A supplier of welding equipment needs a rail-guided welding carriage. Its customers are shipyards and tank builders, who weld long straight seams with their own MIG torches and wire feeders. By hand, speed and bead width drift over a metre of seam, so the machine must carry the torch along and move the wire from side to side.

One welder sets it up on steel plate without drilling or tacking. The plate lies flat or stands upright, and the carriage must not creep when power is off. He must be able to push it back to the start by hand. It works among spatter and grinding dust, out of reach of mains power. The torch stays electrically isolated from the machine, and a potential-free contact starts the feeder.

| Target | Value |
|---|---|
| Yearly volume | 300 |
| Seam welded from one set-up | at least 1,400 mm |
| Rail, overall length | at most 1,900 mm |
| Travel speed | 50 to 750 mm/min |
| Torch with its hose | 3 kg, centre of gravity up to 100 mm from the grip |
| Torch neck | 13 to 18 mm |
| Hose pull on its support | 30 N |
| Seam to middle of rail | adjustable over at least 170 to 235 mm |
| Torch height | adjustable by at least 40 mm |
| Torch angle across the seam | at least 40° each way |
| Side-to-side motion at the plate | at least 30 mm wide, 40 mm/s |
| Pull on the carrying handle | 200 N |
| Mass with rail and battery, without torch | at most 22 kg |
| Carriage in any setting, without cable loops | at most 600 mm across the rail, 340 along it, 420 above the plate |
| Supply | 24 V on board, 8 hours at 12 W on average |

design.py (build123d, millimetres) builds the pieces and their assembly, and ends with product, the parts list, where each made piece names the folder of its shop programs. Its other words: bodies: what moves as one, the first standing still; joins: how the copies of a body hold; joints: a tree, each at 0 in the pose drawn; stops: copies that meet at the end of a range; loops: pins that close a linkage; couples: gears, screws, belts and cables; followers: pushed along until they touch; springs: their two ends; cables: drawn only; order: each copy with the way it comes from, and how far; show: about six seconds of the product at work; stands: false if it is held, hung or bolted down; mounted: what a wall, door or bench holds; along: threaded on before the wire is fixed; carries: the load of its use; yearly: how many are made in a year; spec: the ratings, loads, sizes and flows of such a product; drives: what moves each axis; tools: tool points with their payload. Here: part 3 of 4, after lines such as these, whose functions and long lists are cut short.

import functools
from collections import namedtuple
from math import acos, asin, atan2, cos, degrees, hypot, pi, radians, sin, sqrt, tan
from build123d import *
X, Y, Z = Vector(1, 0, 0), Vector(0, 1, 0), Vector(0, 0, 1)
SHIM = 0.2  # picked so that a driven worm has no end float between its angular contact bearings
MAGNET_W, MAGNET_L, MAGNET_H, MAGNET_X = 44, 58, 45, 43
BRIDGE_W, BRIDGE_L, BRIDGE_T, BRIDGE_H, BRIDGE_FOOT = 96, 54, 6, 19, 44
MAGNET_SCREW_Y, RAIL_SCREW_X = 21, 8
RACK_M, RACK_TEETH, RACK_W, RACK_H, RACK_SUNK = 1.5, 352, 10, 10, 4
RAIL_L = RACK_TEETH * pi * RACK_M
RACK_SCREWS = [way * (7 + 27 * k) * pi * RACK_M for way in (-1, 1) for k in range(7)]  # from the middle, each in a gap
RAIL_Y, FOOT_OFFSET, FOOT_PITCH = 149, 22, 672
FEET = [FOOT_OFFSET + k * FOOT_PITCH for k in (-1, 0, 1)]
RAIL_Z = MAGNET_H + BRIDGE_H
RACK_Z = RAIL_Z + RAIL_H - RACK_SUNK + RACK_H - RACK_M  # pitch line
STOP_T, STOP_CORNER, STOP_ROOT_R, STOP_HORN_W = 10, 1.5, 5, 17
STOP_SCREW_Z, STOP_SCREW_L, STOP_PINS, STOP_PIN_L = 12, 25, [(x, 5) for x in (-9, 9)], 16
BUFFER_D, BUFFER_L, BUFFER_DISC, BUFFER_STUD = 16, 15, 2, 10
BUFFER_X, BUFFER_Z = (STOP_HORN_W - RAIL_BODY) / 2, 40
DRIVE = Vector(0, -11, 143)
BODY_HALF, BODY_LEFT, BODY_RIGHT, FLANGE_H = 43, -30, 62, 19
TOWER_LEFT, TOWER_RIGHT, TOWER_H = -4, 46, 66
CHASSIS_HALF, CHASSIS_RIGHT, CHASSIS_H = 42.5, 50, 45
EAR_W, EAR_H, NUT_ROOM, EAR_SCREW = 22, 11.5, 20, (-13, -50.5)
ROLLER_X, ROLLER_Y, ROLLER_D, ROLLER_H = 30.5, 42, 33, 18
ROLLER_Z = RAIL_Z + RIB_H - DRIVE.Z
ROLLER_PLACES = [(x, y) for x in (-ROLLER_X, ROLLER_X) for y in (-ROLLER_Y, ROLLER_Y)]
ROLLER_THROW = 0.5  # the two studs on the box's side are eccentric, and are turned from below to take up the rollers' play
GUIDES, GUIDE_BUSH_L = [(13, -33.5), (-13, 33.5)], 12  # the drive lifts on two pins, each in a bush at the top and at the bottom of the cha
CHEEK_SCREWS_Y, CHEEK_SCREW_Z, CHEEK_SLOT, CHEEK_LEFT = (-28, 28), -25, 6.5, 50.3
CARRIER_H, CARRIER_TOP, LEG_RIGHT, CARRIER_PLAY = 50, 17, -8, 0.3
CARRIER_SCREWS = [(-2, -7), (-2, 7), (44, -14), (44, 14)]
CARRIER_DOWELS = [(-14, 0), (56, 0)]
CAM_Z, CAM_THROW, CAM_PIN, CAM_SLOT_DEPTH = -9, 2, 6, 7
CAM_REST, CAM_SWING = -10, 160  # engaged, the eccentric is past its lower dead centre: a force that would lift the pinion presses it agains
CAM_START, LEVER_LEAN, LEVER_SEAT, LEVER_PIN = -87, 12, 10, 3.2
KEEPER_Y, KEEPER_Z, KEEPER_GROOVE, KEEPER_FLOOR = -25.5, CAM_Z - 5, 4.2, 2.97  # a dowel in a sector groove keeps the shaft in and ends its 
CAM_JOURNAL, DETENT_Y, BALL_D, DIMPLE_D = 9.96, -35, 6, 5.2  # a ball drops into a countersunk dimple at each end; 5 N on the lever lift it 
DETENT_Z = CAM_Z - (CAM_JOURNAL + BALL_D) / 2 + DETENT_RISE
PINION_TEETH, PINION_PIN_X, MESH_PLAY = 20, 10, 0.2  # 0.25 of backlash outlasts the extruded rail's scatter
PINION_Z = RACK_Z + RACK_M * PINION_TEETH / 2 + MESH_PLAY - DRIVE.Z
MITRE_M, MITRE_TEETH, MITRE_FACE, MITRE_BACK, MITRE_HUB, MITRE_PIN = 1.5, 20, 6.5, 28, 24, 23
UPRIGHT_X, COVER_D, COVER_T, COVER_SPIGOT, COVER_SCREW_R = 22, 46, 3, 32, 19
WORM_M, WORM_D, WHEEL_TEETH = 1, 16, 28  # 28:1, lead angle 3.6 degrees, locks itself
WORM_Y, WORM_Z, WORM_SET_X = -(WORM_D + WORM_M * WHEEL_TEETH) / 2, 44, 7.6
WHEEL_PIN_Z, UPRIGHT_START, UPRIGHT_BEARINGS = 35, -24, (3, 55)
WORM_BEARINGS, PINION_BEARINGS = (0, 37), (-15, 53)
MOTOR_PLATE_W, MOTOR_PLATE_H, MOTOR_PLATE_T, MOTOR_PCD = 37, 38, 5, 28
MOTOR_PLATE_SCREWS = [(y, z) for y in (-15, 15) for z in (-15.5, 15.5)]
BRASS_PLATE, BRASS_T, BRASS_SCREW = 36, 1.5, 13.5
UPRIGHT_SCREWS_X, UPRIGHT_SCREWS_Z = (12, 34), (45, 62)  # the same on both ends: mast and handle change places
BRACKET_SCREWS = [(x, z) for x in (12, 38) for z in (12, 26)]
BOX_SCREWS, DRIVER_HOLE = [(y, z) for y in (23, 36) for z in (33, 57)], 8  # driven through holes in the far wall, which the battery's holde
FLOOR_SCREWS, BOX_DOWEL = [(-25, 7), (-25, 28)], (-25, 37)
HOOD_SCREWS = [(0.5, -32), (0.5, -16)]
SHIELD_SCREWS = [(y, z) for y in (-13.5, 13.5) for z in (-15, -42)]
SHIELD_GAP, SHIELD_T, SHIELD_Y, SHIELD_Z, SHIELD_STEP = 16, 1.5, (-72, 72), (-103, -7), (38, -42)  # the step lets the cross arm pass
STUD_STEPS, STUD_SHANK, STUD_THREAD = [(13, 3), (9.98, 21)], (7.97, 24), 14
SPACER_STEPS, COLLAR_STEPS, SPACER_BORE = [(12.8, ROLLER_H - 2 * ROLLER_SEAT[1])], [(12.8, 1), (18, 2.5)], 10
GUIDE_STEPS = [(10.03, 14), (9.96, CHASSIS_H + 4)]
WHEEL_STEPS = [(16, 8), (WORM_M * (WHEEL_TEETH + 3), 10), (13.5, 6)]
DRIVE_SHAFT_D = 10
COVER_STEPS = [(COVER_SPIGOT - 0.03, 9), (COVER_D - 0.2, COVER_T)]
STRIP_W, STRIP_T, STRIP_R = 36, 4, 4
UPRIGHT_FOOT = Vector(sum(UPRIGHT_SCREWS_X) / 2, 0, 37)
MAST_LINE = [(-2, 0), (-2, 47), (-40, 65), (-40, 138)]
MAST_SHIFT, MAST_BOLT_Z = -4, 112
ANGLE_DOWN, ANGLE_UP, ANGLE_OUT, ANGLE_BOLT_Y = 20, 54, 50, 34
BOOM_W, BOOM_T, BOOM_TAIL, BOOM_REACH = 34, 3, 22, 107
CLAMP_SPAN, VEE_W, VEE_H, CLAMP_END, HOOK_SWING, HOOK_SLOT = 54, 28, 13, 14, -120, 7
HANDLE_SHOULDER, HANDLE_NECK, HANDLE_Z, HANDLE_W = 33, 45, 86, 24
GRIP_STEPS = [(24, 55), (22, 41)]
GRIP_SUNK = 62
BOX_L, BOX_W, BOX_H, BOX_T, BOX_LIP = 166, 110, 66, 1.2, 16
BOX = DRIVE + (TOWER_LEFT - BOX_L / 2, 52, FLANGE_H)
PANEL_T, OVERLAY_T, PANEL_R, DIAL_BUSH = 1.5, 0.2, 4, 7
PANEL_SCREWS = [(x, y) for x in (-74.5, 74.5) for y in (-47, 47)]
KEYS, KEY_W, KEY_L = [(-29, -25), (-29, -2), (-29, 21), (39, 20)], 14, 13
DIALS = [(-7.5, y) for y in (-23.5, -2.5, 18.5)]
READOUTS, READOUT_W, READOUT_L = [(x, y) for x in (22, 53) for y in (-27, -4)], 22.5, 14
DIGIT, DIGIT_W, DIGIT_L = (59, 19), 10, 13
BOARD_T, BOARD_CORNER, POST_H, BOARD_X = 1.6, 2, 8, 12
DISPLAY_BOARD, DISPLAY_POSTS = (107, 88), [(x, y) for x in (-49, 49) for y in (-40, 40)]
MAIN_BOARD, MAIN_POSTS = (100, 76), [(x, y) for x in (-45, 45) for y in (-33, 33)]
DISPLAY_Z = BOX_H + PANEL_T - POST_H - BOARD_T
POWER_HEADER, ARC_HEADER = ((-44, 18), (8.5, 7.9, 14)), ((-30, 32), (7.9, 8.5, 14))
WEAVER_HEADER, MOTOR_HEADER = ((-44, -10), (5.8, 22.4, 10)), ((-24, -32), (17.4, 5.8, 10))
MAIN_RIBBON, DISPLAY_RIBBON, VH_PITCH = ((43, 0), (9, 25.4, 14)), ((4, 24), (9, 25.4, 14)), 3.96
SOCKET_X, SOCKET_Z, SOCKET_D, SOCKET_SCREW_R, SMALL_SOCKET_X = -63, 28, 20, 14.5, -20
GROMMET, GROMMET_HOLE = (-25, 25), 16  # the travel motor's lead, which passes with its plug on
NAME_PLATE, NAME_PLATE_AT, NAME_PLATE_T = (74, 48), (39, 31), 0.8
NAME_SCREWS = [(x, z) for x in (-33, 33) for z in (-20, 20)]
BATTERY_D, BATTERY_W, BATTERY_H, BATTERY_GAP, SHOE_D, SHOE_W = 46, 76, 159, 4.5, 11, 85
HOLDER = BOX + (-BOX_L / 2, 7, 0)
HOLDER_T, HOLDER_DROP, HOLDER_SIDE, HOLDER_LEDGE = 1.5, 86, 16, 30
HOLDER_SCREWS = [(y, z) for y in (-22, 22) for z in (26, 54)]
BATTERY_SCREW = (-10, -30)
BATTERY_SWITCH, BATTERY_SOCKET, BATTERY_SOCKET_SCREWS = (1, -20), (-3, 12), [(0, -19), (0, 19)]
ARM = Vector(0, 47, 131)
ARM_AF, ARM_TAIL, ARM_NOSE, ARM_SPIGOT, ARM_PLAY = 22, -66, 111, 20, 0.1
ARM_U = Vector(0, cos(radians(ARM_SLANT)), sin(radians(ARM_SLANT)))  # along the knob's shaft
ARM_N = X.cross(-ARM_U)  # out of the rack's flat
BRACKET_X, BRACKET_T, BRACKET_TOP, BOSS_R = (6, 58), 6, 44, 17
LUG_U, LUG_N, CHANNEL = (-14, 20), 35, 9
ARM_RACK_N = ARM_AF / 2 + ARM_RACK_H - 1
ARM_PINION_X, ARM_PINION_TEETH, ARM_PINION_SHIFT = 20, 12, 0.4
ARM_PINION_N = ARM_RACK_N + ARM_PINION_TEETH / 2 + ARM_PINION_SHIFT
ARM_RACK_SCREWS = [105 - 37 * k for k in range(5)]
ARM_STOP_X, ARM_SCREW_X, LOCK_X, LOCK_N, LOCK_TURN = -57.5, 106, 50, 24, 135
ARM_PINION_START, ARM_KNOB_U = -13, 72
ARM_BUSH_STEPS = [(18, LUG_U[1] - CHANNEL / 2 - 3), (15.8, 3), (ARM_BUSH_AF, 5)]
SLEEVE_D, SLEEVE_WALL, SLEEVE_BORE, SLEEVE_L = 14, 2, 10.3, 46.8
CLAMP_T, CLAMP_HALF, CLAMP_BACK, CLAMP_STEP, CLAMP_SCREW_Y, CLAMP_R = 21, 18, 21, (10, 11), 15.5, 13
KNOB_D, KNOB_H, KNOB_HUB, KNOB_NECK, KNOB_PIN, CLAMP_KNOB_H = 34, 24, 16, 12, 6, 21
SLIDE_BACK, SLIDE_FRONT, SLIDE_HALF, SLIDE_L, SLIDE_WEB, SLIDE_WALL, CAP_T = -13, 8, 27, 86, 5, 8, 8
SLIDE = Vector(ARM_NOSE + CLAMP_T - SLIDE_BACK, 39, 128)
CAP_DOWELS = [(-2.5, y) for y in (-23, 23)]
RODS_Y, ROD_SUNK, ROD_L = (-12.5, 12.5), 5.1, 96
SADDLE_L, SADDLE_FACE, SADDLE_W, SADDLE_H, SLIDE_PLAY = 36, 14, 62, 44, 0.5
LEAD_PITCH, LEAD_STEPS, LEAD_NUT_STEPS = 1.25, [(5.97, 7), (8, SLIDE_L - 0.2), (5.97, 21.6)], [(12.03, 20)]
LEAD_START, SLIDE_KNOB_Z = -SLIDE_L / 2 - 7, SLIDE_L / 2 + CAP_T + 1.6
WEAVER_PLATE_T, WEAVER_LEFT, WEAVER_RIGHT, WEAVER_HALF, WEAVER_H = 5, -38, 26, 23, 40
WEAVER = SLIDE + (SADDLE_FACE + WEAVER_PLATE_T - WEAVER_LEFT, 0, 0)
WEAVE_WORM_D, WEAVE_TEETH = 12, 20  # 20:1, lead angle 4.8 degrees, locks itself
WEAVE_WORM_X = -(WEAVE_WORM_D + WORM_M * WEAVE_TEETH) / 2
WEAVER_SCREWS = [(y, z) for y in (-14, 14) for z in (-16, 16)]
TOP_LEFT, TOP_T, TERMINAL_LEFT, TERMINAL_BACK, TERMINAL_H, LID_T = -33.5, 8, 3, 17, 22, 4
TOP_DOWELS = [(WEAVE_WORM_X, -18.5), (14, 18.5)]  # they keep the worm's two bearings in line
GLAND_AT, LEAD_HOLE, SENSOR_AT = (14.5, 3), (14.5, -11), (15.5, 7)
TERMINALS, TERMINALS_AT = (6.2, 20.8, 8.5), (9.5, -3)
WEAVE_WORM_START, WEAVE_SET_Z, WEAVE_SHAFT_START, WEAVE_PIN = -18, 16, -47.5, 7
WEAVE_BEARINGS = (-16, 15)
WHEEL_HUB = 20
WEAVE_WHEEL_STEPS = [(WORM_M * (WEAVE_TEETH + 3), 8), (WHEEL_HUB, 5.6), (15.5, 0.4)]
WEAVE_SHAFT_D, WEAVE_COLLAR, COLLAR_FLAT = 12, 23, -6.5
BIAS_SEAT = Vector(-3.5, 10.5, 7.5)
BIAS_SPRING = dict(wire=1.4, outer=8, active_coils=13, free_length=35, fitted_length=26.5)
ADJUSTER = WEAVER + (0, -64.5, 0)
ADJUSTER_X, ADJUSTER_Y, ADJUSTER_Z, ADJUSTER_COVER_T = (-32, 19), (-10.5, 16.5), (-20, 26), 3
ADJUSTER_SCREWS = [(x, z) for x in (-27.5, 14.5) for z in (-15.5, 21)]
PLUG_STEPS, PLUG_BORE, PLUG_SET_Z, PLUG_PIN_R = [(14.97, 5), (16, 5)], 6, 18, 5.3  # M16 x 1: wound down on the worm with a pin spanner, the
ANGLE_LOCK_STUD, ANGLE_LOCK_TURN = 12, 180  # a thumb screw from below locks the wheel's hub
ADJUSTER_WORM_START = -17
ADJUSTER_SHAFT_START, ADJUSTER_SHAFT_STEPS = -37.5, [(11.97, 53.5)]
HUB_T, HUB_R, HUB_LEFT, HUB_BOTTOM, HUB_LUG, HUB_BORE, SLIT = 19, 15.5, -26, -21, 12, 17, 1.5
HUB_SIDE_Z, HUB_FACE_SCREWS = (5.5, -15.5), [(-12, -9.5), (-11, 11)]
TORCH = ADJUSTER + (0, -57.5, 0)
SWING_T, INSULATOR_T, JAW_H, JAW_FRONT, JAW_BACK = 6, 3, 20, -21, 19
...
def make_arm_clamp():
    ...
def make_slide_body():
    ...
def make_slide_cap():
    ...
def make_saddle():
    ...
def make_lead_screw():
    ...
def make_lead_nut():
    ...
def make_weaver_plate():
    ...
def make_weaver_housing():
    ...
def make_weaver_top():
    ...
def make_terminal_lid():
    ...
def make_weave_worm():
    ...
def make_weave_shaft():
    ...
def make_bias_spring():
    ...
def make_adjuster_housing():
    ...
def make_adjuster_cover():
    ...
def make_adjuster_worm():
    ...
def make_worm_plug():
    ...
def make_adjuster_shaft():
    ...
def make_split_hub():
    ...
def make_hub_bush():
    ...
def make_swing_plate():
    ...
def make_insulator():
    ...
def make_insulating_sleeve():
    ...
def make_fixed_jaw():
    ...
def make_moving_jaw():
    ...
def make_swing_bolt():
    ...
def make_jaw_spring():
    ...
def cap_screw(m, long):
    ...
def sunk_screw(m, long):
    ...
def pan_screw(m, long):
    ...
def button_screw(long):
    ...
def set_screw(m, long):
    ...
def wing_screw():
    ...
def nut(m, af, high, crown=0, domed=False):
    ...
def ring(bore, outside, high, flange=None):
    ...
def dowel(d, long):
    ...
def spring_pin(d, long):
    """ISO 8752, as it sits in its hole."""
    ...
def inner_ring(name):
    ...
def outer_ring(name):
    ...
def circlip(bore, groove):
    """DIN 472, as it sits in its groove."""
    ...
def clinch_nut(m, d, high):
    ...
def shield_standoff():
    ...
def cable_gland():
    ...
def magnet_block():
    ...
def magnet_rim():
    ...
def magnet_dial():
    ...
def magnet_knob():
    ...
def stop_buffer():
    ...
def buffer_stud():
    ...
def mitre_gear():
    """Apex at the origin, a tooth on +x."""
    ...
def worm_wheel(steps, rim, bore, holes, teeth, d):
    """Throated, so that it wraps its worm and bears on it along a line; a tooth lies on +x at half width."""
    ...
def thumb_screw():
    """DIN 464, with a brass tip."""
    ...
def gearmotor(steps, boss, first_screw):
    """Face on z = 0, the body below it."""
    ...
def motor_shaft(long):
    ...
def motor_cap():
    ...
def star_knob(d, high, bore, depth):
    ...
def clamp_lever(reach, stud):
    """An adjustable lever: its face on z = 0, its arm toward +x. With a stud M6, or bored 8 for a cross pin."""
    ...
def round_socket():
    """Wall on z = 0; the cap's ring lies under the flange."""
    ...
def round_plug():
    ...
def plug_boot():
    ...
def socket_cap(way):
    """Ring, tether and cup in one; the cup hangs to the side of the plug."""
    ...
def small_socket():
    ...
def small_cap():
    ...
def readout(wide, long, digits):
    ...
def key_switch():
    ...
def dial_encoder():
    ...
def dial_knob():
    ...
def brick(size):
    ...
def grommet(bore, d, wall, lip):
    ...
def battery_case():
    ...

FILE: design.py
def battery_cells():
    """Fourteen 18650 cells between two holders, with the protection board on top"""
    with BuildPart() as pack:
        for way in (-1, 1):
            block((-21.5, 21.5), (way * 32.5, way * 36.5), (1.5, BATTERY_H - 1.5))
        block((-15, 15), (-37, 37), (BATTERY_H - 19, BATTERY_H), Mode.SUBTRACT)
        punch_plane = facing_y(32.5)
        for x in (-9.5, 9.5):
            for k in range(7):
                rod(18, 0, 65, plane=Plane(punch_plane.from_local_coords((x, 11.5 + 18.8 * k)), z_dir=-Y))
        block((-16, 16), (-34, 34), (BATTERY_H - 24, BATTERY_H - 22.4))
    return pack.part


def rocker_switch():
    with BuildPart() as switch:
        block((-9.5, 9.5), (-6.35, 6.35), (-11, 0))
        block((-3.9, 3.9), (-2.4, 2.4), (-17, -11))
        block((-10.5, 10.5), (-7.5, 7.5), (0, 2))
        extrude(Plane.XZ * outline([(-10.1, -1.5), (10.1, -1.5), (9.5, -7), (-9.5, -7)]), 3, both=True)
        extrude(Plane.XZ * outline([(-8, 2), (8, 2), (8, 5), (0, 3), (-8, 2.6)]), 5, both=True)
    return switch.part


def battery_socket():
    with BuildPart() as socket:
        with BuildSketch() as flange:
            Polygon((0, -25), (12, -13), (12, 13), (0, 25), (-12, 13), (-12, -13), align=None)
            fillet(flange.vertices(), 4)
        extrude(amount=3)
        block((-8, 8), (-11, 11), (-15, 0))
        block((-6, 6), (-9, 9), (-10, 3), Mode.SUBTRACT)
        punch(Plane.XY, BATTERY_SOCKET_SCREWS, 3.2, 3)
    return socket.part


def battery_plug():
    with BuildPart() as plug:
        extrude(Plane.XZ * outline([(-11, 0), (17, 0), (19, 20), (10, 30), (-11, 30)]), 14, both=True)
        fillet(plug.edges(), 2.5)
        block((-6.02, 6.02), (-9.02, 9.02), (-12, 0))
        lead = Plane((-2, 6, 26), z_dir=(-0.3, 0.45, 1))
        add(Solid.make_cone(6, 4.2, 26, lead))
        rod(6.2, 0, 26, Mode.SUBTRACT, lead)
    return plug.part

# ================================================================ places
def at(origin, z=Z, x=None):
    x = x or (X if abs(z.X) < 0.9 else Y)
    return Plane(origin, x_dir=x - z * z.dot(x), z_dir=z).location


def screwed(place, borings, m, above):
    """A screw in each M thread of the piece at place, its head that far above the thread's mouth."""
    return [place * at(b.at - b.along * above, -b.along) for b in borings if Cut("tap", m, b.cuts[-1].depth) == b.cuts[-1]]


def pinned(place, borings, long):
    """A pin in the middle of each cross hole of the piece at place."""
    return [place * at(b.at + b.along * (b.cuts[0].depth - long) / 2, b.along) for b in borings]


def direction(place, way):
    return (place * Pos(way)).position - place.position


RAIL = Vector(0, RAIL_Y, RAIL_Z)
MAGNETS = [Vector(x, RAIL_Y + y, 0) for y in FEET for x in (-MAGNET_X, MAGNET_X)]
RAIL_ENDS = [(RAIL + out * RAIL_L / 2, out) for out in (-Y, Y)]
ROLLERS = [DRIVE + (x, y - ROLLER_THROW * (x < 0), ROLLER_Z) for x, y in ROLLER_PLACES]
# The pinion stands in a gap of the rack; each gear behind it is turned to suit
PINION_TURN = degrees(((RAIL_Y - DRIVE.Y + pi * RACK_M / 2) % (pi * RACK_M) - pi * RACK_M / 2) / (RACK_M * PINION_TEETH / 2))
UPRIGHT_TURN = 180 / MITRE_TEETH - PINION_TURN
PINION_AXIS = at(DRIVE + (0, 0, PINION_Z), X, -Z) * Rot(0, 0, PINION_TURN)
UPRIGHT_AXIS = at(DRIVE + (UPRIGHT_X, 0, 0)) * Rot(0, 0, UPRIGHT_TURN)
WORM_BORE = at(DRIVE + (0, WORM_Y, WORM_Z), X, Y)
WORM_AXIS = WORM_BORE * Rot(0, 0, -WHEEL_TEETH * UPRIGHT_TURN)
CAM_AXIS = at(DRIVE + (0, CAM_START, CAM_Z), Y, -Z) * Rot(0, 0, CAM_REST)
LEVER = CAM_AXIS * Pos(0, 0, LEVER_SEAT) * Rot(180, 0, 0) * Rot(0, 0, 180 + CAM_REST + LEVER_LEAN)
DETENT = DRIVE + (0, DETENT_Y, DETENT_Z)
DETENT_SEAT = DETENT - Z * (BALL_D / 2 + BALL_SPRING["fitted_length"])
MAST = DRIVE + UPRIGHT_FOOT + (0, -BODY_HALF, 0)
HANDLE = DRIVE + UPRIGHT_FOOT + (0, BODY_HALF + STRIP_T, 0)
ANGLE = MAST + (MAST_SHIFT, MAST_LINE[-1][0] + STRIP_T / 2, MAST_BOLT_Z)
BOOM = ANGLE + (0, ANGLE_BOLT_Y, ANGLE_UP)
SOCKETS = [at(BOX + (SOCKET_X, way * BOX_W / 2, SOCKET_Z), way * Y, -way * X) for way in (-1, 1)]
SMALL_SOCKET = at(BOX + (SMALL_SOCKET_X, BOX_W / 2, SOCKET_Z), Y, X)
MAIN = BOX + (BOARD_X, 0, POST_H)
DISPLAY = BOX + (BOARD_X, 0, DISPLAY_Z)
PANEL_PARTS = BOX + (0, 0, DISPLAY_Z + BOARD_T)
BATTERY = HOLDER + (-BATTERY_GAP - BATTERY_D / 2, 0, -HOLDER_DROP)
ARM_PINION_AXIS = at(ARM + X * ARM_PINION_X + ARM_N * ARM_PINION_N, ARM_U, -ARM_N)
LOCK = ARM + X * LOCK_X + ARM_N * LOCK_N + ARM_U * LUG_U[1]
WEAVE_AXIS, WEAVE_WORM_AXIS = at(WEAVER, Y), at(WEAVER + X * WEAVE_WORM_X)
WEAVER_TOP = WEAVER + Z * WEAVER_H / 2
LID = WEAVER_TOP + Z * (TOP_T + TERMINAL_H)
BIAS_FOOT = WEAVER + BIAS_SEAT - X * BIAS_SPRING["fitted_length"]
ADJUSTER_WORM_AXIS = at(ADJUSTER + X * WEAVE_WORM_X)
ANGLE_LOCK = ADJUSTER + (0, WEAVE_PIN, -WHEEL_HUB / 2 - ANGLE_LOCK_STUD)
HUBS = [ADJUSTER + Y * ADJUSTER_Y[1], ADJUSTER + Y * ADJUSTER_SHAFT_START]
BOLT_AXIS = at(TORCH + BOLT_PIVOT, BOLT_WAY, BOLT_WAY.cross(-Z))


def along(axis, z):
    return axis * Pos(0, 0, z)


if __name__ == "__main__":
    mitre, knob, hub, hub_bush, cap = mitre_gear(), star_knob(KNOB_D, KNOB_H, 6, 13), make_split_hub(), make_hub_bush(), make_slide_cap()
    wheel = worm_wheel(WEAVE_WHEEL_STEPS, 0, WEAVE_SHAFT_D, WEAVE_WHEEL_HOLES, WEAVE_TEETH, WEAVE_WORM_D)
    bridge, roller, stud, eccentric_stud = make_bridge(), make_roller(), make_roller_stud(), make_eccentric_stud()
    spacer, collar, guide_pin = make_roller_spacer(), make_roller_collar(), make_guide_pin()
    magnet, rim, dial, magnet_switch = magnet_block(), magnet_rim(), magnet_dial(), magnet_knob()
    socket, plug, boot, standoff, clinch, sleeve = round_socket(), round_plug(), plug_boot(), shield_standoff(), clinch_nut(4, 7.9, 2), make_insulating_sleeve()
    digits, key, encoder, gold_knob = readout(READOUT_W, READOUT_L, 3), key_switch(), dial_encoder(), dial_knob()
    flanged_bush = ring(6, 9, 8, (12, 1.5))
    magnet_faces = [at(m + (0, MAGNET_L / 2 - 3, MAGNET_H / 2), Y) for m in MAGNETS]
    buffers = [at(end + (BUFFER_X, 0, BUFFER_Z), -out) for end, out in RAIL_ENDS]
    roller_bearings = [Pos(r + Z * z) for r in ROLLERS for z in (-ROLLER_H / 2, length(SPACER_STEPS) / 2)]
    stud_heads = [Pos(r - Z * (ROLLER_H / 2 + length(STUD_STEPS, 1))) for r in ROLLERS]
    worm_bearings = [*[along(WORM_BORE, z) for z in WORM_BEARINGS], along(WEAVE_WORM_AXIS, WEAVER_H / 2)]
    drive_bearings = [*[along(UPRIGHT_AXIS, z) for z in UPRIGHT_BEARINGS], *[along(PINION_AXIS, z) for z in PINION_BEARINGS]]
    weave_bearings = [along(WEAVE_AXIS, z) for z in WEAVE_BEARINGS]
    upright_screws = [at(DRIVE + (x, way * (BODY_HALF + STRIP_T), z), way * Y) for way in (-1, 1) for x in UPRIGHT_SCREWS_X for z in UPRIGHT_SCREWS_Z]
    mitres = [along(UPRIGHT_AXIS, PINION_Z), along(PINION_AXIS, UPRIGHT_X)]
    wheels = [at(WEAVER + Y * 4, -Y), at(ADJUSTER - Y * 4, Y, Z)]
    knobs = [along(ARM_PINION_AXIS, ARM_KNOB_U), Pos(SLIDE + Z * SLIDE_KNOB_Z), along(ADJUSTER_WORM_AXIS, ADJUSTER_Z[1] + 0.5)]
    caps = [at(SLIDE + Z * way * SLIDE_L / 2, way * Z) for way in (1, -1)]
    wing_screws = [Pos(BOOM + (0, BOOM_REACH + k * CLAMP_SPAN, (2 - k) * BOOM_T)) for k in (0, 1)]
    mast_bolts = [at(ANGLE - Y * STRIP_T, -Y), at(BOOM + Z * BOOM_T)]
    weaver_motor = at(WEAVER_TOP + (WEAVE_WORM_X, 0, TOP_T), -Z, -X)
    name_plate = at(BOX + (NAME_PLATE_AT[0], BOX_W / 2, NAME_PLATE_AT[1]), Y)
    jaw_screws = [at(TORCH + (HUB_LEFT - SWING_T - 3, y, 0), X) for y in JAW_SCREWS_Y]
    battery_top = BATTERY + Z * BATTERY_H
    assembly = Compound(children=[
        Pos(RAIL) * make_rail(),  # Rail-1
        Pos(0, RAIL_Y, RACK_Z) * make_rack(),  # Rack-1
        *[at(RAIL + Y * y, -Z) * sunk_screw(4, 25) for y in RACK_SCREWS],  # Rack screw
        *[Pos(0, RAIL_Y + y, MAGNET_H) * bridge for y in FEET],  # Bridge
        *[p * cap_screw(5, 20) for p in screwed(Pos(RAIL), RAIL_HOLES, 5, 12)],  # Rail screw
        *[Pos(m) * magnet for m in MAGNETS],  # Magnet
        *[p * rim for p in magnet_faces],  # Magnet rim
        *[along(p, 2) * dial for p in magnet_faces],  # Magnet dial
        *[along(p, 2.5) * Rot(0, 0, 140) * magnet_switch for p in magnet_faces],  # Magnet knob
        *[Pos(m + (0, y, MAGNET_H + BRIDGE_T)) * cap_screw(4, 12) for m in MAGNETS for y in (-MAGNET_SCREW_Y, MAGNET_SCREW_Y)],  # Magnet screw
        *[Pos(end + out * STOP_T / 2) * make_end_stop() for end, out in RAIL_ENDS],  # End stop
        *[at(end + out * STOP_T + (x, 0, z), -out) * spring_pin(3, STOP_PIN_L) for end, out in RAIL_ENDS for x, z in STOP_PINS],  # End stop pin
        *[at(end + out * STOP_T + Z * STOP_SCREW_Z, out) * cap_screw(8, STOP_SCREW_L) for end, out in RAIL_ENDS],  # End stop screw
        *[p * stop_buffer() for p in buffers],  # Buffer
        *[p * buffer_stud() for p in buffers],  # Buffer stud

        Pos(DRIVE) * make_chassis(),  # Chassis-1
        *[Pos(r - Z * ROLLER_H / 2) * roller for r in ROLLERS],  # Roller
        *[p * outer_ring("6800") for p in roller_bearings],  # Roller bearing outer
        *[p * inner_ring("6800") for p in roller_bearings],  # Roller bearing inner
        *[Pos(r - Z * length(SPACER_STEPS) / 2) * spacer for r in ROLLERS],  # Roller spacer
        *[p * eccentric_stud for p in stud_heads[:2]],  # Eccentric stud
        *[p * stud for p in stud_heads[2:]],  # Roller stud
        *[Pos(r + Z * ROLLER_H / 2) * collar for r in ROLLERS],  # Roller collar
        *[Pos(DRIVE + (x, y, -CHASSIS_H)) * ring(8.4, 16, 1.6) for x, y in ROLLER_PLACES],  # Roller washer
        *[Pos(DRIVE + (x, y, 1.6 - CHASSIS_H)) * nut(8, 13, 6.8, 2.4) for x, y in ROLLER_PLACES],  # Roller nut
        at(DRIVE + (-ROLLER_X - EAR_W / 2, *EAR_SCREW), -X) * set_screw(5, 6),  # Ear screw-1
        *[Pos(DRIVE + (x, y, z)) * ring(10, 12, GUIDE_BUSH_L) for z in (-GUIDE_BUSH_L, -CHASSIS_H) for x, y in GUIDES],  # Guide bush
        *[at(DRIVE + (CHASSIS_RIGHT + 10, y, CHEEK_SCREW_Z), X) * set_screw(6, 20) for y in CHEEK_SCREWS_Y],  # Cheek screw
        CAM_AXIS * make_clutch_shaft(),  # Clutch shaft-1
        LEVER * clamp_lever(60, 0),  # Clutch lever-1
        LEVER * at((0, -6, LEVER_PIN), Y) * spring_pin(2.5, 12),  # Lever pin-1
        at(DRIVE + (BODY_LEFT + 9, KEEPER_Y, KEEPER_Z), X) * dowel(4, 30),  # Keeper-1
        at(DRIVE + (BODY_LEFT + 1, KEEPER_Y, KEEPER_Z), -X) * set_screw(5, 8),  # Keeper plug-1
        Pos(DETENT) * Sphere(BALL_D / 2),  # Clutch ball-1
        Pos(DETENT_SEAT) * make_ball_spring(),  # Ball spring-1
        at(DETENT_SEAT - Z * 8, -Z) * set_screw(8, 8),  # Ball screw plug-1

        Pos(DRIVE) * make_drive_housing(),  # Drive housing-1
        Pos(DRIVE) * make_pinion_carrier(),  # Pinion carrier-1
        *[at(DRIVE + (x, y, length(GUIDE_STEPS, 1)), -Z) * guide_pin for x, y in GUIDES],  # Guide pin
        *[Pos(DRIVE + (x, y, -8)) * dowel(4, 16) for x, y in CARRIER_DOWELS],  # Carrier dowel
        *[at(DRIVE + (x, y, 5.5 - CARRIER_TOP), -Z) * cap_screw(5, 20) for x, y in CARRIER_SCREWS],  # Carrier screw
        along(WORM_BORE, TOWER_LEFT) * make_motor_plate(),  # Motor plate-1
        along(WORM_BORE, TOWER_LEFT - MOTOR_PLATE_T) * gearmotor([(36, 36), (35, 57), (32, 15)], 21.96, 0),  # Travel motor-1
        along(WORM_AXIS, TOWER_LEFT - MOTOR_PLATE_T) * motor_shaft(21),  # Travel motor shaft-1
        *[WORM_BORE * Pos(x, y, TOWER_LEFT) * sunk_screw(3, 10) for x, y in around(MOTOR_PCD / 2, 4)],  # Travel motor screw
        *[at(DRIVE + (TOWER_LEFT - MOTOR_PLATE_T, WORM_Y + y, WORM_Z + z), -X) * cap_screw(3, 10) for y, z in MOTOR_PLATE_SCREWS],  # Motor plate screw
        WORM_AXIS * make_travel_worm(),  # Travel worm-1
        *[p * at((0, 6.5, z), Y) * set_screw(3, 4) for p, z in ((WORM_AXIS, WORM_SET_X), (WEAVE_WORM_AXIS, WEAVE_SET_Z))],  # Worm set screw
        *[p * outer_ring("71800") for p in worm_bearings],  # Worm bearing outer
        *[p * inner_ring("71800") for p in worm_bearings],  # Worm bearing inner
        *[p * ring(15, 18.9, SHIM) for p in (along(worm_bearings[0], -SHIM), along(worm_bearings[2], 5))],  # Worm shim
        along(WORM_BORE, WORM_BEARINGS[1] + 5) * circlip(19, 20),  # Worm circlip-1
        *[p * set_screw(4, 6) for p in (Pos(DRIVE + (WORM_SET_X, WORM_Y, TOWER_H)), at(WEAVER + (WEAVE_WORM_X, WEAVER_HALF, WEAVE_SET_Z), Y))],  # Grease plug
        along(WORM_BORE, TOWER_RIGHT) * make_brass_plate(),  # Brass plate-1
        *[WORM_BORE * Pos(y, z, TOWER_RIGHT + BRASS_T) * pan_screw(3, 6) for y, z in square(BRASS_SCREW)],  # Brass plate screw
        along(UPRIGHT_AXIS, UPRIGHT_START) * make_upright_shaft(),  # Upright shaft-1
        along(UPRIGHT_AXIS, WHEEL_PIN_Z - 4) * worm_wheel(WHEEL_STEPS, 1, DRIVE_SHAFT_D, WHEEL_HOLES, WHEEL_TEETH, WORM_D),  # Travel wheel-1
        *[p * outer_ring("6900") for p in drive_bearings],  # Drive bearing outer
        *[p * inner_ring("6900") for p in drive_bearings],  # Drive bearing inner
        Pos(DRIVE + (UPRIGHT_X, 0, TOWER_H - length(COVER_STEPS))) * make_round_cover(),  # Round cover-1
        *[Pos(DRIVE + (UPRIGHT_X + x, y, TOWER_H)) * sunk_screw(3, 8) for x, y in around(COVER_SCREW_R, 4)],  # Round cover screw
        *[p * mitre for p in mitres],  # Mitre gear
        *[p * at((0, -12, MITRE_PIN), Y) * spring_pin(3, 24) for p in mitres],  # Mitre pin
        along(PINION_AXIS, PINION_BEARINGS[0]) * make_pinion_shaft(),  # Pinion shaft-1
        along(PINION_AXIS, -9) * make_pinion(),  # Pinion-1
        *[p * at((0, -8, z), Y) * spring_pin(3, 16) for p, z in ((UPRIGHT_AXIS, WHEEL_PIN_Z), (PINION_AXIS, PINION_PIN_X))],  # Gear pin
        along(PINION_AXIS, PINION_BEARINGS[1] + 6) * circlip(22, 23),  # Pinion circlip-1
        *[at(DRIVE + (BODY_RIGHT, y, z), X) * standoff for y, z in SHIELD_SCREWS],  # Shield standoff
        at(DRIVE + X * (BODY_RIGHT + SHIELD_GAP), X) * make_spatter_shield(),  # Spatter shield-1
        *[at(DRIVE + (BODY_RIGHT + SHIELD_GAP + SHIELD_T, y, z), X) * cap_screw(4, 8) for y, z in SHIELD_SCREWS],  # Shield screw

        Pos(MAST) * make_mast(),  # Mast-1
        at(HANDLE, -Y) * make_handle_upright(),  # Handle upright-1
        *[p * ring(5.3, 10, 1) for p in upright_screws],  # Upright washer
        *[along(p, 1) * cap_screw(5, 12) for p in upright_screws],  # Upright screw
        Pos(ANGLE) * make_mast_angle(),  # Mast angle-1
        Pos(BOOM) * make_boom(),  # Boom-1
        *[p * cap_screw(10, 20) for p in mast_bolts],  # Mast bolt
        *[along(p, -t) * Rot(180, 0, 0) * nut(10, 16, 8.4) for p, t in zip(mast_bolts, (2 * STRIP_T, STRIP_T + BOOM_T))],  # Mast nut
        Pos(BOOM + (0, BOOM_REACH, BOOM_T)) * Rot(0, 0, HOOK_SWING) * make_hose_hook(),  # Hose hook-1
        *[Pos(BOOM + b.at - Z * BOOM_T) * Rot(180, 0, 0) * clinch_nut(6, 11, 4) for b in BOOM_HOLES],  # Boom nut
        *[p * ring(6.4, 18, 1.6) for p in wing_screws],  # Wing washer
        *[along(p, 1.6) * Rot(0, 0, 80) * wing_screw() for p in wing_screws],  # Wing screw
        at(HANDLE + (0, -STRIP_T - length(GRIP_STEPS), HANDLE_Z), Y) * make_grip(),  # Grip-1
        at(HANDLE + (0, GRIP_SUNK - STRIP_T - length(GRIP_STEPS), HANDLE_Z), -Y) * cap_screw(10, 50),  # Grip bolt-1
        at(HANDLE + Z * HANDLE_Z, Y) * ring(10.5, 20, 2),  # Grip washer-1
        at(HANDLE + (0, 2, HANDLE_Z), Y) * nut(10, 16, 8, 4, True),  # Cap nut-1

        Pos(BOX) * make_control_box(),  # Control box-1
        Pos(DRIVE + (*BOX_DOWEL, FLANGE_H - 7)) * dowel(4, 10),  # Box dowel-1
        *[at(DRIVE + (TOWER_LEFT - BOX_T, y, z), -X) * cap_screw(4, 8) for y, z in BOX_SCREWS],  # Box screw
        *[Pos(DRIVE + (x, y, FLANGE_H + BOX_T)) * cap_screw(4, 8) for x, y in FLOOR_SCREWS],  # Floor screw
        *[at(BOX + (x, y, BOX_H - BOX_T), -Z) * clinch for x, y in PANEL_SCREWS],  # Panel nut
        *[at(HOLDER + (BOX_T, y, z), X) * clinch for y, z in HOLDER_SCREWS],  # Holder nut
        *[Pos(MAIN + (x, y, -POST_H)) * ring(3, POST_HOLE, POST_H) for x, y in MAIN_POSTS],  # Main board post
        Pos(MAIN) * make_main_board(),  # Main board-1
        *[Pos(MAIN + (x, y, BOARD_T)) * pan_screw(3, 6) for x, y in MAIN_POSTS],  # Main board screw
        *[Pos(MAIN + (*place, BOARD_T)) * Rot(0, 0, turn) * brick(POWER_HEADER[1]) for place, turn in ((POWER_HEADER[0], 0), (ARC_HEADER[0], 90))],  # Power header
        Pos(MAIN + (*WEAVER_HEADER[0], BOARD_T)) * brick(WEAVER_HEADER[1]),  # Weaver header-1
        Pos(MAIN + (*MOTOR_HEADER[0], BOARD_T)) * brick(MOTOR_HEADER[1]),  # Motor header-1
        *[p * brick(MAIN_RIBBON[1]) for p in (Pos(MAIN + (*MAIN_RIBBON[0], BOARD_T)), at(DISPLAY + DISPLAY_RIBBON[0], -Z))],  # Ribbon header
        Pos(BOX + Z * BOX_H) * make_panel(),  # Panel-1
        Pos(BOX + Z * (BOX_H + PANEL_T)) * make_overlay(),  # Overlay-1
        *[Pos(BOX + (x, y, BOX_H + PANEL_T + OVERLAY_T)) * pan_screw(4, 8) for x, y in PANEL_SCREWS],  # Panel screw
        *[at(DISPLAY + (x, y, BOARD_T + POST_H), -Z) * ring(3, POST_HOLE, POST_H) for x, y in DISPLAY_POSTS],  # Display post
        Pos(DISPLAY) * make_display_board(),  # Display board-1
        *[at(DISPLAY + p, -Z) * pan_screw(3, 6) for p in DISPLAY_POSTS],  # Display screw
        *[Pos(PANEL_PARTS + p) * digits for p in READOUTS],  # Readout
        Pos(PANEL_PARTS + DIGIT) * readout(DIGIT_W, DIGIT_L, 1),  # Digit-1
        Pos(PANEL_PARTS + KEYS[0]) * key,  # Weld key-1
        *[Pos(PANEL_PARTS + p) * key for p in KEYS[1:]],  # Key
        *[Pos(PANEL_PARTS + p) * encoder for p in DIALS],  # Encoder
        *[Pos(PANEL_PARTS + (*p, 3)) * dowel(6, 17) for p in DIALS],  # Encoder shaft
        *[Pos(PANEL_PARTS + (*p, 10)) * gold_knob for p in DIALS],  # Dial knob
        SOCKETS[0] * socket,  # Weaver socket-1
        SOCKETS[1] * socket,  # Power socket-1
        SOCKETS[0] * socket_cap(-1),  # Weaver socket cap-1
        SOCKETS[1] * socket_cap(1),  # Power socket cap-1
        *[p * Pos(x, y, 3) * pan_screw(2.9, 9.5) for p in SOCKETS for x, y in around(SOCKET_SCREW_R, 3, 90)],  # Socket screw
        SOCKETS[0] * plug,  # Weaver plug-1
        SOCKETS[1] * plug,  # Power plug-1
        along(SOCKETS[0], 44) * boot,  # Weaver boot-1
        along(SOCKETS[1], 44) * boot,  # Power boot-1
        SMALL_SOCKET * small_socket(),  # Arc socket-1
        along(SMALL_SOCKET, -BOX_T - 6) * nut(12, 18, 6),  # Arc socket nut-1
        SMALL_SOCKET * small_cap(),  # Arc socket cap-1
        at(BOX + (GROMMET[0], -BOX_W / 2, GROMMET[1]), Y) * grommet(5, GROMMET_HOLE, BOX_T, 1.4),  # Grommet-1
        name_plate * make_name_plate(),  # Name plate-1
        *[name_plate * Pos(x, z, NAME_PLATE_T) * pan_screw(2.9, 6.5) for x, z in NAME_SCREWS],  # Name plate screw
        Pos(DRIVE + (TOWER_LEFT, -BODY_HALF, FLANGE_H)) * make_motor_cover(),  # Motor cover-1
        *[Pos(DRIVE + (x, y, TOWER_H + BOX_T)) * pan_screw(3, 6) for x, y in HOOD_SCREWS],  # Motor cover screw
        Pos(HOLDER) * make_battery_holder(),  # Battery holder-1
        *[at(HOLDER + (-HOLDER_T, y, z), -X) * button_screw(8) for y, z in HOLDER_SCREWS],  # Holder screw
        Pos(BATTERY) * battery_case(),  # Battery case-1
        Pos(BATTERY) * battery_cells(),  # Battery cells-1
        Pos(battery_top + BATTERY_SWITCH) * rocker_switch(),  # Battery switch-1
        Pos(battery_top + BATTERY_SOCKET) * battery_socket(),  # Battery socket-1
        *[Pos(battery_top + BATTERY_SOCKET + (*p, 3)) * pan_screw(2.9, 9.5) for p in BATTERY_SOCKET_SCREWS],  # Battery socket screw
        Pos(battery_top + (*BATTERY_SOCKET, 3)) * battery_plug(),  # Battery plug-1
        *[at(HOLDER + (BATTERY_SCREW[0], way * (SHOE_W / 2 + HOLDER_T), BATTERY_SCREW[1]), way * Y) * button_screw(6) for way in (-1, 1)],  # Battery screw

        Pos(ARM) * make_arm_bracket(),  # Arm bracket-1
        *[at(DRIVE + (x, BODY_HALF + BRACKET_T, z), Y) * cap_screw(5, 16) for x, z in BRACKET_SCREWS],  # Bracket screw
        at(ARM, -ARM_N) * make_cross_arm(),  # Cross arm-1
        at(ARM + ARM_N * ARM_RACK_N, ARM_N) * make_arm_rack(),  # Arm rack-1
        *[at(ARM + X * x - ARM_N * (ARM_AF / 2 - 5.3), -ARM_N) * cap_screw(3, 20) for x in ARM_RACK_SCREWS],  # Arm rack screw
        *[p * cap_screw(4, 8) for p in screwed(at(ARM, -ARM_N), ARM_HOLES, 4, 0)],  # Arm stop
        *[p * set_screw(4, 4) for p in screwed(at(ARM, -ARM_N), ARM_END_HOLES, 4, 0)],  # Arm screw
        along(ARM_PINION_AXIS, ARM_PINION_START) * make_arm_pinion(),  # Arm pinion-1
        along(ARM_PINION_AXIS, CHANNEL / 2) * make_pinion_bush(),  # Pinion bush-1
        along(ARM_PINION_AXIS, ARM_KNOB_U - SLEEVE_L) * make_knob_sleeve(),  # Knob sleeve-1
        *[p * knob for p in knobs],  # Star knob
        *[p * at((0, -KNOB_HUB / 2, KNOB_PIN), Y) * spring_pin(2.5, 16) for p in knobs],  # Knob pin
        at(LOCK, ARM_U) * clamp_lever(47, 32),  # Arm lever-1
        Pos(ARM + X * ARM_NOSE) * make_arm_clamp(),  # Arm clamp-1
        Pos(ARM + (ARM_NOSE + CLAMP_T / 2, CLAMP_SCREW_Y, CLAMP_STEP[1])) * cap_screw(5, 20),  # Arm clamp screw-1

        Pos(SLIDE) * make_slide_body(),  # Slide body-1
        *[p * sunk_screw(4, 12) for p in screwed(Pos(ARM + X * ARM_NOSE), ARM_CLAMP_HOLES, 4, SLIDE_WEB)],  # Slide body screw
        *[p * cap for p in caps],  # Slide cap
        *[Pos(SLIDE + (x, y, way * SLIDE_L / 2 - 4)) * dowel(3, 8) for way in (1, -1) for x, y in CAP_DOWELS],  # Cap dowel
        *[p * cap_screw(3, 12) for p in screwed(Pos(SLIDE), SLIDE_HOLES, 3, CAP_T - 3.2)],  # Slide cap screw
        *[p * flanged_bush for p in (*caps, at(ADJUSTER + (WEAVE_WORM_X, 0, -10), -Z))],  # Flanged bush
        *[Pos(SLIDE + (0, y, -SLIDE_L / 2 - ROD_SUNK)) * dowel(5.98, ROD_L) for y in RODS_Y],  # Guide rod
        Pos(SLIDE + Z * LEAD_START) * make_lead_screw(),  # Lead screw-1

        Pos(SLIDE + Z * (SLIDE_L / 2 + CAP_T)) * ring(6.4, 12, 1.6),  # Thrust washer-1
        Pos(SLIDE) * make_saddle(),  # Saddle-1
        *[at(SLIDE + (0, y, way * SADDLE_L / 2), -way * Z) * ring(6.01, 8, 10) for way in (1, -1) for y in RODS_Y],  # Saddle bush
        Pos(SLIDE - Z * SADDLE_L / 2) * make_lead_nut(),  # Lead nut-1

        Pos(SLIDE + X * SADDLE_FACE) * make_weaver_plate(),  # Weaver plate-1
        *[p * cap_screw(4, 10) for p in screwed(Pos(SLIDE), SADDLE_HOLES, 4, WEAVER_PLATE_T)],  # Saddle screw
        Pos(WEAVER) * make_weaver_housing(),  # Weaver housing-1
        *[at(WEAVER + (WEAVER_LEFT - WEAVER_PLATE_T, y, z), -X) * sunk_screw(4, 12) for y, z in WEAVER_SCREWS],  # Weaver screw
        Pos(WEAVER_TOP) * make_weaver_top(),  # Weaver top-1
        *[Pos(WEAVER_TOP + (x, y, -5)) * dowel(3, 10) for x, y in TOP_DOWELS],  # Top dowel
        *[p * cap_screw(3, 14) for p in screwed(Pos(WEAVER), WEAVER_HOLES, 3, TOP_T)],  # Weaver top screw
        weaver_motor * gearmotor([(33, 32), (30, 44)], 14.96, 45),  # Weaver motor-1
        along(weaver_motor, -46) * Rot(180, 0, 0) * motor_cap(),  # Weaver motor cap-1
        weaver_motor * motor_shaft(15),  # Weaver motor shaft-1
        *[weaver_motor * Pos(x, y, TOP_T) * sunk_screw(3, 12) for x, y in around(MOTOR_PCD / 2, 4, 45)],  # Weaver motor screw
        along(WEAVE_WORM_AXIS, WEAVE_WORM_START) * make_weave_worm(),  # Weave worm-1
        along(WEAVE_WORM_AXIS, WEAVE_WORM_START) * outer_ring("706"),  # Foot bearing outer-1
        along(WEAVE_WORM_AXIS, WEAVE_WORM_START) * inner_ring("706"),  # Foot bearing inner-1
        along(WEAVE_AXIS, WEAVE_SHAFT_START) * make_weave_shaft(),  # Weave shaft-1
        *[p * wheel for p in wheels],  # Weave wheel
        *[p * spring_pin(3, WHEEL_HUB) for place in wheels for p in pinned(place, WEAVE_WHEEL_HOLES, WHEEL_HUB)],  # Wheel pin
        at(BIAS_FOOT, X) * make_bias_spring(),  # Bias spring-1
        at(BIAS_FOOT - X * 8, -X) * set_screw(10, 8),  # Bias plug-1
        *[p * outer_ring("6901") for p in weave_bearings],  # Weave bearing outer
        *[p * inner_ring("6901") for p in weave_bearings],  # Weave bearing inner
        along(WEAVE_AXIS, WEAVE_BEARINGS[0] - 1.2) * circlip(24, 25.2),  # Weave circlip-1
        at(WEAVER + (WEAVE_COLLAR / 2 - 2.2, SENSOR_AT[1], 0), X) * dowel(3, 2),  # Home magnet-1
        Pos(WEAVER + (*SENSOR_AT, -3)) * dowel(5, 34),  # Home sensor-1
        Pos(WEAVER_TOP + (*TERMINALS_AT, TOP_T)) * brick(TERMINALS),  # Terminal block-1
        Pos(LID) * make_terminal_lid(),  # Terminal lid-1
        *[p * cap_screw(3, 10) for p in screwed(Pos(WEAVER_TOP), WEAVER_TOP_HOLES, 3, LID_T)],  # Lid screw
        Pos(LID + LEAD_HOLE) * grommet(3.2, 6, LID_T, 1),  # Lid grommet-1
        Pos(LID + (*GLAND_AT, LID_T)) * cable_gland(),  # Cable gland-1

        *[Pos(h) * hub for h in HUBS],  # Split hub
        *[at(h, Y, -Z) * hub_bush for h in HUBS],  # Hub bush
        *[at(h + (HUB_LUG, HUB_T / 2, HUB_SIDE_Z[1]), X) * cap_screw(5, 20) for h in HUBS],  # Pinch screw
        *[p * cap_screw(4, 25) for p in screwed(Pos(ADJUSTER), ADJUSTER_HOLES, 4, HUB_T)],  # Hub screw
        Pos(ADJUSTER) * make_adjuster_housing(),  # Adjuster housing-1
        Pos(ADJUSTER + Y * ADJUSTER_Y[0]) * make_adjuster_cover(),  # Adjuster cover-1
        *[at(ADJUSTER + (x, ADJUSTER_Y[0] - ADJUSTER_COVER_T, z), -Y) * sunk_screw(3, 8) for x, z in ADJUSTER_SCREWS],  # Adjuster cover screw
        *[at(ADJUSTER + Y * y, Y) * ring(12, 14, 6) for y in (10.1, -17.5)],  # Adjuster bush
        at(ADJUSTER + Y * ADJUSTER_SHAFT_START, Y, Z) * make_adjuster_shaft(),  # Adjuster shaft-1
        along(ADJUSTER_WORM_AXIS, ADJUSTER_WORM_START) * make_adjuster_worm(),  # Adjuster worm-1
        along(ADJUSTER_WORM_AXIS, ADJUSTER_Z[1] - length(PLUG_STEPS)) * make_worm_plug(),  # Worm plug-1
        at(ADJUSTER + (WEAVE_WORM_X - 17.5, 0, PLUG_SET_Z), -X) * set_screw(3, 10),  # Plug screw-1
        at(ANGLE_LOCK, -Z) * thumb_screw(),  # Angle lock-1
        Pos(TORCH + X * (HUB_LEFT - SWING_T)) * make_swing_plate(),  # Swing plate-1
        *[at(TORCH + (HUB_LEFT - SWING_T, HUB_SCREW_Y, z), -X) * cap_screw(5, 14) for z in HUB_SIDE_Z],  # Swing plate screw
        Pos(TORCH + X * HUB_LEFT) * make_insulator(),  # Insulator-1
        *[p * sleeve for p in jaw_screws],  # Insulating sleeve
        *[p * Rot(180, 0, 0) * cap_screw(5, 20) for p in jaw_screws],  # Jaw screw
        Pos(TORCH) * make_fixed_jaw(),  # Fixed jaw-1
        Pos(TORCH) * make_moving_jaw(),  # Moving jaw-1
        *[Pos(TORCH + (*p, -JAW_H / 2)) * spring_pin(3, JAW_H) for p in (JAW_HINGE, BOLT_PIVOT)],  # Jaw pin
        along(BOLT_AXIS, -BOLT_TAIL) * make_swing_bolt(),  # Swing bolt-1
        *[along(BOLT_AXIS, BOLT_SEAT + z) * ring(6.4, 12, 1.6) for z in (0, 1.6 + JAW_SPRING["fitted_length"])],  # Spring washer
        along(BOLT_AXIS, BOLT_SEAT + 1.6) * make_jaw_spring(),  # Jaw spring-1
        along(BOLT_AXIS, BOLT_SEAT + 3.2 + JAW_SPRING["fitted_length"]) * star_knob(38, CLAMP_KNOB_H, 6, CLAMP_KNOB_H),  # Clamp knob-1
    ])


# ================================================================ the product
PIECES, COUNT = {}, {}
ALUMINIUM, PROFILE, STEEL, SHEET, STRIP, BRASS = "aluminium 6061-T6", "aluminium 6063-T6", "steel C45", "steel DC01", "structural steel S355", "brass C360"
TURNING_STEEL, PHENOLIC = "free-cutting steel 11SMnPb30", "phenolic laminate"
BLACK, GREEN, PAINTED, BLACKENED, ORANGE = "black anodised", "#22b43c paint", "black paint", "blackened steel", "#b9532c plastic"


def made(name, material, finish, count=1, **more):
    PIECES[name], COUNT[name] = {"folder": name.lower().replace(" ", "_"), "material": material, "finish": finish, **more}, count


def bought(name, what, count=1, **more):
    PIECES[name], COUNT[name] = {"bought": what, **more}, count


def thread(male, d, start, end, pitch=None):
    return {"male": male, "d": d, "pitch": pitch or PITCH[d], "from": list(start), "to": list(end)}


def threads(borings):
    free = lambda b, m: max([cut.depth for cut in b.cuts if cut.d > m], default=0)
    return [thread(False, cut.d, b.at + b.along * free(b, cut.d), b.at + b.along * cut.depth) for b in borings for cut in b.cuts if cut.kind == "tap"]


def motor_threads(first):
    return [thread(False, 3, (x, y, 0), (x, y, -6.5)) for x, y in around(MOTOR_PCD / 2, 4, first)]


made("Rail", PROFILE, "aluminium")
made("Rack", BRASS, "brass")
made("Bridge", PROFILE, "aluminium", 3)
made("Chassis", ALUMINIUM, BLACK)
made("Roller", BRASS, "brass", 4)
for name, throw in (("Roller stud", 0), ("Eccentric stud", ROLLER_THROW)):
    made(name, STEEL, BLACKENED, 2, threads=[thread(True, 8, *[(0, throw, length(STUD_STEPS) + STUD_SHANK[1] - z) for z in (STUD_THREAD, 0)])])
made("Roller spacer", TURNING_STEEL, BLACKENED, 4)
made("Roller collar", TURNING_STEEL, BLACKENED, 4)
made("Guide pin", STEEL, BLACKENED, 2)
made("Clutch shaft", STEEL, BLACKENED)
made("Ball spring", "spring steel", "steel")
made("Drive housing", ALUMINIUM, BLACK)
made("Pinion carrier", ALUMINIUM, BLACK)
made("Round cover", ALUMINIUM, BLACK)
made("Motor plate", ALUMINIUM, "aluminium")
made("Brass plate", "brass C260", "brass")
made("Travel worm", STEEL, "steel")
made("Upright shaft", STEEL, "steel")
made("Pinion", STEEL, BLACKENED)
made("Pinion shaft", STEEL, "steel")
made("Spatter shield", "brass C260", "brass")
for name in ("Mast", "Mast angle", "Boom", "Hose hook", "Handle upright"):
    made(name, STRIP, PAINTED)
made("Grip", ALUMINIUM, BLACK)
made("Control box", SHEET, GREEN)
made("Motor cover", SHEET, GREEN)
made("Battery holder", "stainless steel 304", "stainless steel")
made("Panel", "aluminium 5052-H32", "#565d6b paint")
made("Overlay", "PET", "clear")
made("Name plate", "aluminium 5052-H32", "aluminium")
made("Main board", "FR4", "green plastic")
made("Display board", "FR4", "green plastic")
made("Arm bracket", PROFILE, BLACK, threads=threads(BRACKET_HOLES))
made("Cross arm", STEEL, BLACKENED)
made("Arm rack", STEEL, "brass")
made("Arm pinion", STEEL, BLACKENED)
made("Pinion bush", BRASS, "brass", threads=[thread(True, 18, (0, 0, 0), (0, 0, ARM_BUSH_STEPS[0][1]))])
made("Knob sleeve", ALUMINIUM, BLACK)
made("Arm clamp", ALUMINIUM, "aluminium")
made("Slide body", PROFILE, BLACK)
made("Slide cap", ALUMINIUM, BLACK, 2)
made("Saddle", ALUMINIUM, BLACK)
made("Lead screw", TURNING_STEEL, BLACKENED, threads=[thread(True, 8, (0, 0, length(LEAD_STEPS, 1)), (0, 0, length(LEAD_STEPS, 2)))])
made("Lead nut", BRASS, "brass", threads=[thread(False, 8, (0, 0, 0), (0, 0, length(LEAD_NUT_STEPS)))])
for name in ("Weaver plate", "Weaver housing", "Weaver top", "Terminal lid", "Adjuster housing", "Adjuster cover"):
    made(name, ALUMINIUM, BLACK)
made("Weave worm", STEEL, "steel")
for name in ("Weave shaft", "Adjuster worm", "Adjuster shaft"):
    made(name, STEEL, BLACKENED)
made("Bias spring", "spring steel", "steel")
made("Worm plug", BRASS, "brass", threads=[thread(True, 16, (0, 0, length(PLUG_STEPS, 1)), (0, 0, length(PLUG_STEPS)))])
made("Split hub", ALUMINIUM, "aluminium", 2)
made("Hub bush", PHENOLIC, ORANGE, 2)
made("Insulator", PHENOLIC, ORANGE)
made("Insulating sleeve", PHENOLIC, ORANGE, 2)
for name in ("Swing plate", "Fixed jaw", "Moving jaw"):
    made(name, ALUMINIUM, "aluminium")
made("Swing bolt", TURNING_STEEL, "zinc steel", threads=[thread(True, 6, (0, 0, length(BOLT_STEPS) - BOLT_THREAD), (0, 0, length(BOLT_STEPS)))])
made("Jaw spring", "spring steel", "steel")
made("End stop", STRIP, "zinc steel", 2)

for name, what, count in [
        ("Rail screw", "ISO4762 M5x20", 6), ("Magnet screw", "ISO4762 M4x12", 12), ("End stop screw", "ISO4762 M8x25", 2),
        ("Roller washer", "ISO7089 M8", 4), ("Roller nut", "ISO7040 M8", 4),
        ("Cheek screw", "ISO4026 M6x20", 2), ("Clutch ball", "BALL 6", 1), ("Ball screw plug", "ISO4026 M8x8", 1), ("Keeper", "ISO2338 4x30", 1), ("Keeper plug", "ISO4026 M5x8", 1),
        ("Grease plug", "ISO4026 M4x6", 2), ("Carrier dowel", "ISO2338 4x16", 2), ("Box dowel", "ISO2338 4x10", 1), ("Cap dowel", "ISO2338 3x8", 4), ("Top dowel", "ISO2338 3x10", 2),
        ("Carrier screw", "ISO4762 M5x20", 4), ("Travel motor screw", "ISO10642 M3x10", 4), ("Motor plate screw", "ISO4762 M3x10", 4),
        ("Worm set screw", "ISO4026 M3x4", 2), ("Brass plate screw", "ISO7045 M3x6", 4), ("Round cover screw", "ISO10642 M3x8", 4),
        ("Shield screw", "ISO4762 M4x8", 4), ("Upright washer", "ISO7089 M5", 8),
        ("Upright screw", "ISO4762 M5x12", 8), ("Mast bolt", "ISO4762 M10x20", 2), ("Mast nut", "ISO4032 M10", 2), ("Boom nut", "CLINCH M6", 2), ("Grip bolt", "ISO4762 M10x50", 1),
        ("Grip washer", "ISO7089 M10", 1), ("Cap nut", "DIN1587 M10", 1), ("Box screw", "ISO4762 M4x8", 4), ("Floor screw", "ISO4762 M4x8", 2), ("Panel nut", "CLINCH M4", 4),
        ("Holder nut", "CLINCH M4", 4), ("Main board post", "STANDOFF M3x8", 4), ("Main board screw", "ISO7045 M3x6", 4), ("Panel screw", "ISO7045 M4x8", 4),
        ("Display post", "STANDOFF M3x8", 4), ("Display screw", "ISO7045 M3x6", 4), ("Socket screw", "TAPPING 2.9x9.5", 6), ("Arc socket nut", "ISO4035 M12x1", 1),
        ("Name plate screw", "TAPPING 2.9x6.5", 4), ("Motor cover screw", "ISO7045 M3x6", 2), ("Holder screw", "ISO7380 M4x8", 4), ("Battery screw", "ISO7380 M4x6", 2), ("Battery socket screw", "TAPPING 2.9x9.5", 2),
        ("Bracket screw", "ISO4762 M5x16", 4), ("Arm stop", "ISO4762 M4x8", 1),
        ("Arm clamp screw", "ISO4762 M5x20", 1), ("Slide body screw", "ISO10642 M4x12", 3), ("Slide cap screw", "ISO4762 M3x12", 8), ("Thrust washer", "ISO7089 M6", 1),
        ("Saddle screw", "ISO4762 M4x10", 4), ("Weaver screw", "ISO10642 M4x12", 4), ("Weaver top screw", "ISO4762 M3x14", 4), ("Weaver motor screw", "ISO10642 M3x12", 4),
        ("Bias plug", "ISO4026 M10x8", 1), ("Home magnet", "MAGNET 3x2", 1), ("Pinch screw", "ISO4762 M5x20", 2), ("Hub screw", "ISO4762 M4x25", 2),
        ("Adjuster cover screw", "ISO10642 M3x8", 4), ("Plug screw", "ISO4026 M3x10", 1), ("Swing plate screw", "ISO4762 M5x14", 2), ("Jaw screw", "ISO4762 M5x20", 2),
        ("Spring washer", "ISO7089 M6", 2)]:
    bought(name, what, count, **({"finish": "zinc steel"} if what.startswith(("ISO4762", "ISO10642", "ISO7380")) else {}))
for name, size, count in [("Lever", "2.5x12", 1), ("Mitre", "3x24", 2), ("Gear", "3x16", 2), ("Knob", "2.5x16", 3), ("Wheel", "3x20", 2), ("Jaw", "3x20", 2), ("End stop", "3x16", 4)]:
    bought(f"{name} pin", f"slotted spring pin ISO 8752 {size}", count, material="spring steel", finish=BLACKENED)
for name, size, count in [("Roller", "6800", 8), ("Drive", "6900", 4), ("Weave", "6901", 2)]:
    bought(f"{name} bearing outer", f"BEARING {size}", count)
    bought(f"{name} bearing inner", f"BEARING {size}", count)
for name, size, count in [("Worm", "71800 AC, 10 x 19 x 5", 3), ("Foot", "706 AC, 6 x 17 x 6", 1)]:  # each bears 1.9 kN of thrust or more
    for part in ("outer", "inner"):
        bought(f"{name} bearing {part}", f"angular contact ball bearing {size}", count, material="bearing steel 100Cr6", finish="steel")
for name, size, count in [("Worm", "19x1", 1), ("Pinion", "22x1", 1), ("Weave", "24x1.2", 1)]:
    bought(f"{name} circlip", f"circlip for bores DIN 472 {size}", count, material="spring steel", finish=BLACKENED, flexible=True)
MAGNET, PACK, ENCODER = "switchable magnetic base 44 x 58 x 45, 50 kgf", "lithium-ion battery 25.2 V 6 Ah, seven pairs of 3 Ah cells, with switch, protection board and thermistor", "rotary encoder EC11"
TRAVEL_MOTOR = "DC motor with planetary gearbox, 36 mm, 24 V 15 W, 3600 rpm, 14:1, with Hall encoder"
WEAVER_MOTOR = "brushless motor with planetary gearbox, 33 mm, 24 V 10 W, 5000 rpm, 51:1, with driver for up to 30 V and Hall sensors"
bought("Magnet", MAGNET, 6, material="steel", finish="#c4242b paint", grams=620, threads=[thread(False, 4, (0, y, MAGNET_H), (0, y, MAGNET_H - 8)) for y in (-MAGNET_SCREW_Y, MAGNET_SCREW_Y)])
bought("Magnet rim", MAGNET, 6, material="aluminium", finish="aluminium")
bought("Magnet dial", MAGNET, 6, material="aluminium", finish="black paint")
bought("Magnet knob", MAGNET, 6, material="ABS", finish="#d8232a plastic")
BUFFER = "polyurethane stop buffer 16 x 15, 90 Shore A, bonded to a steel disc with stud M5 x 10"
bought("Buffer", BUFFER, 2, material="TPU", finish="black rubber")
bought("Buffer stud", BUFFER, 2, material="steel", finish="zinc steel", threads=[thread(True, 5, (0, 0, 0), (0, 0, -BUFFER_STUD))])
bought("Guide bush", "steel-backed PTFE bush 10 x 12 x 12, ISO 3547", 4, material="PTFE on steel", finish="steel")
bought("Worm shim", "steel shim 15 x 19 x 0.2", 2, material="steel", finish="steel")
bought("Saddle bush", "sintered bronze bush 6 x 8 x 10", 4, material="sintered bronze", finish="bronze")
bought("Adjuster bush", "sintered bronze bush 12 x 14 x 6", 2, material="sintered bronze", finish="bronze")
bought("Flanged bush", "flanged sintered bronze bush 6 x 9 x 8", 3, material="sintered bronze", finish="bronze")
bought("Guide rod", "hardened and ground shaft 6 f7 x 96", 2, material="hardened shaft steel", finish="chrome")
bought("Mitre gear", "hardened steel mitre gear, module 1.5, 20 teeth, bore 10", 2, material=STEEL, finish=BLACKENED)
# Mean flank pressure at the rated loads, by DIN 3996: 275 MPa on the travel wheel and 420 on the weave wheel; this bronze bears 520 against a hardened worm
for name, teeth, d, bore, count in [("Travel", WHEEL_TEETH, WORM_D, DRIVE_SHAFT_D, 1), ("Weave", WEAVE_TEETH, WEAVE_WORM_D, WEAVE_SHAFT_D, 2)]:
    bought(f"{name} wheel", f"throated worm wheel of CuSn12Ni bronze, module {WORM_M}, {teeth} teeth, for a worm of {d}, bore {bore}", count, material="phosphor bronze", finish="bronze")
bought("Travel motor", TRAVEL_MOTOR, material="steel", finish="steel", grams=440, threads=motor_threads(0))
bought("Travel motor shaft", TRAVEL_MOTOR, material="steel", finish="steel")
bought("Weaver motor", WEAVER_MOTOR, material="steel", finish="steel", grams=270, threads=motor_threads(45))
bought("Weaver motor cap", WEAVER_MOTOR, material="PVC", finish="black plastic", grams=12)
bought("Weaver motor shaft", WEAVER_MOTOR, material="steel", finish="steel")
bought("Clutch lever", "adjustable clamping lever 63, steel insert bored 8 H7", material="zinc", finish=PAINTED)
bought("Arm lever", "adjustable clamping lever 45 with stud M6 x 32", material="zinc", finish=PAINTED, threads=[thread(True, 6, (0, 0, 0), (0, 0, -32))])
bought("Star knob", "star knob 34, bore 6", 3, material="bakelite", finish="black plastic")
bought("Clamp knob", "star knob 38, tapped M6 through", material="bakelite", finish="black plastic", threads=[thread(False, 6, (0, 0, 0), (0, 0, CLAMP_KNOB_H))])
bought("Wing screw", "wing screw DIN 316 M6x20", 2, material="steel", finish="zinc steel", threads=[thread(True, 6, (0, 0, 0), (0, 0, -20))])
bought("Angle lock", "knurled thumb screw DIN 464 M5x12 with brass tip", material="steel", finish=BLACKENED, threads=[thread(True, 5, (0, 0, 0), (0, 0, 1 - ANGLE_LOCK_STUD))])
bought("Ear screw", "ISO4026 M5x6", finish="zinc steel")
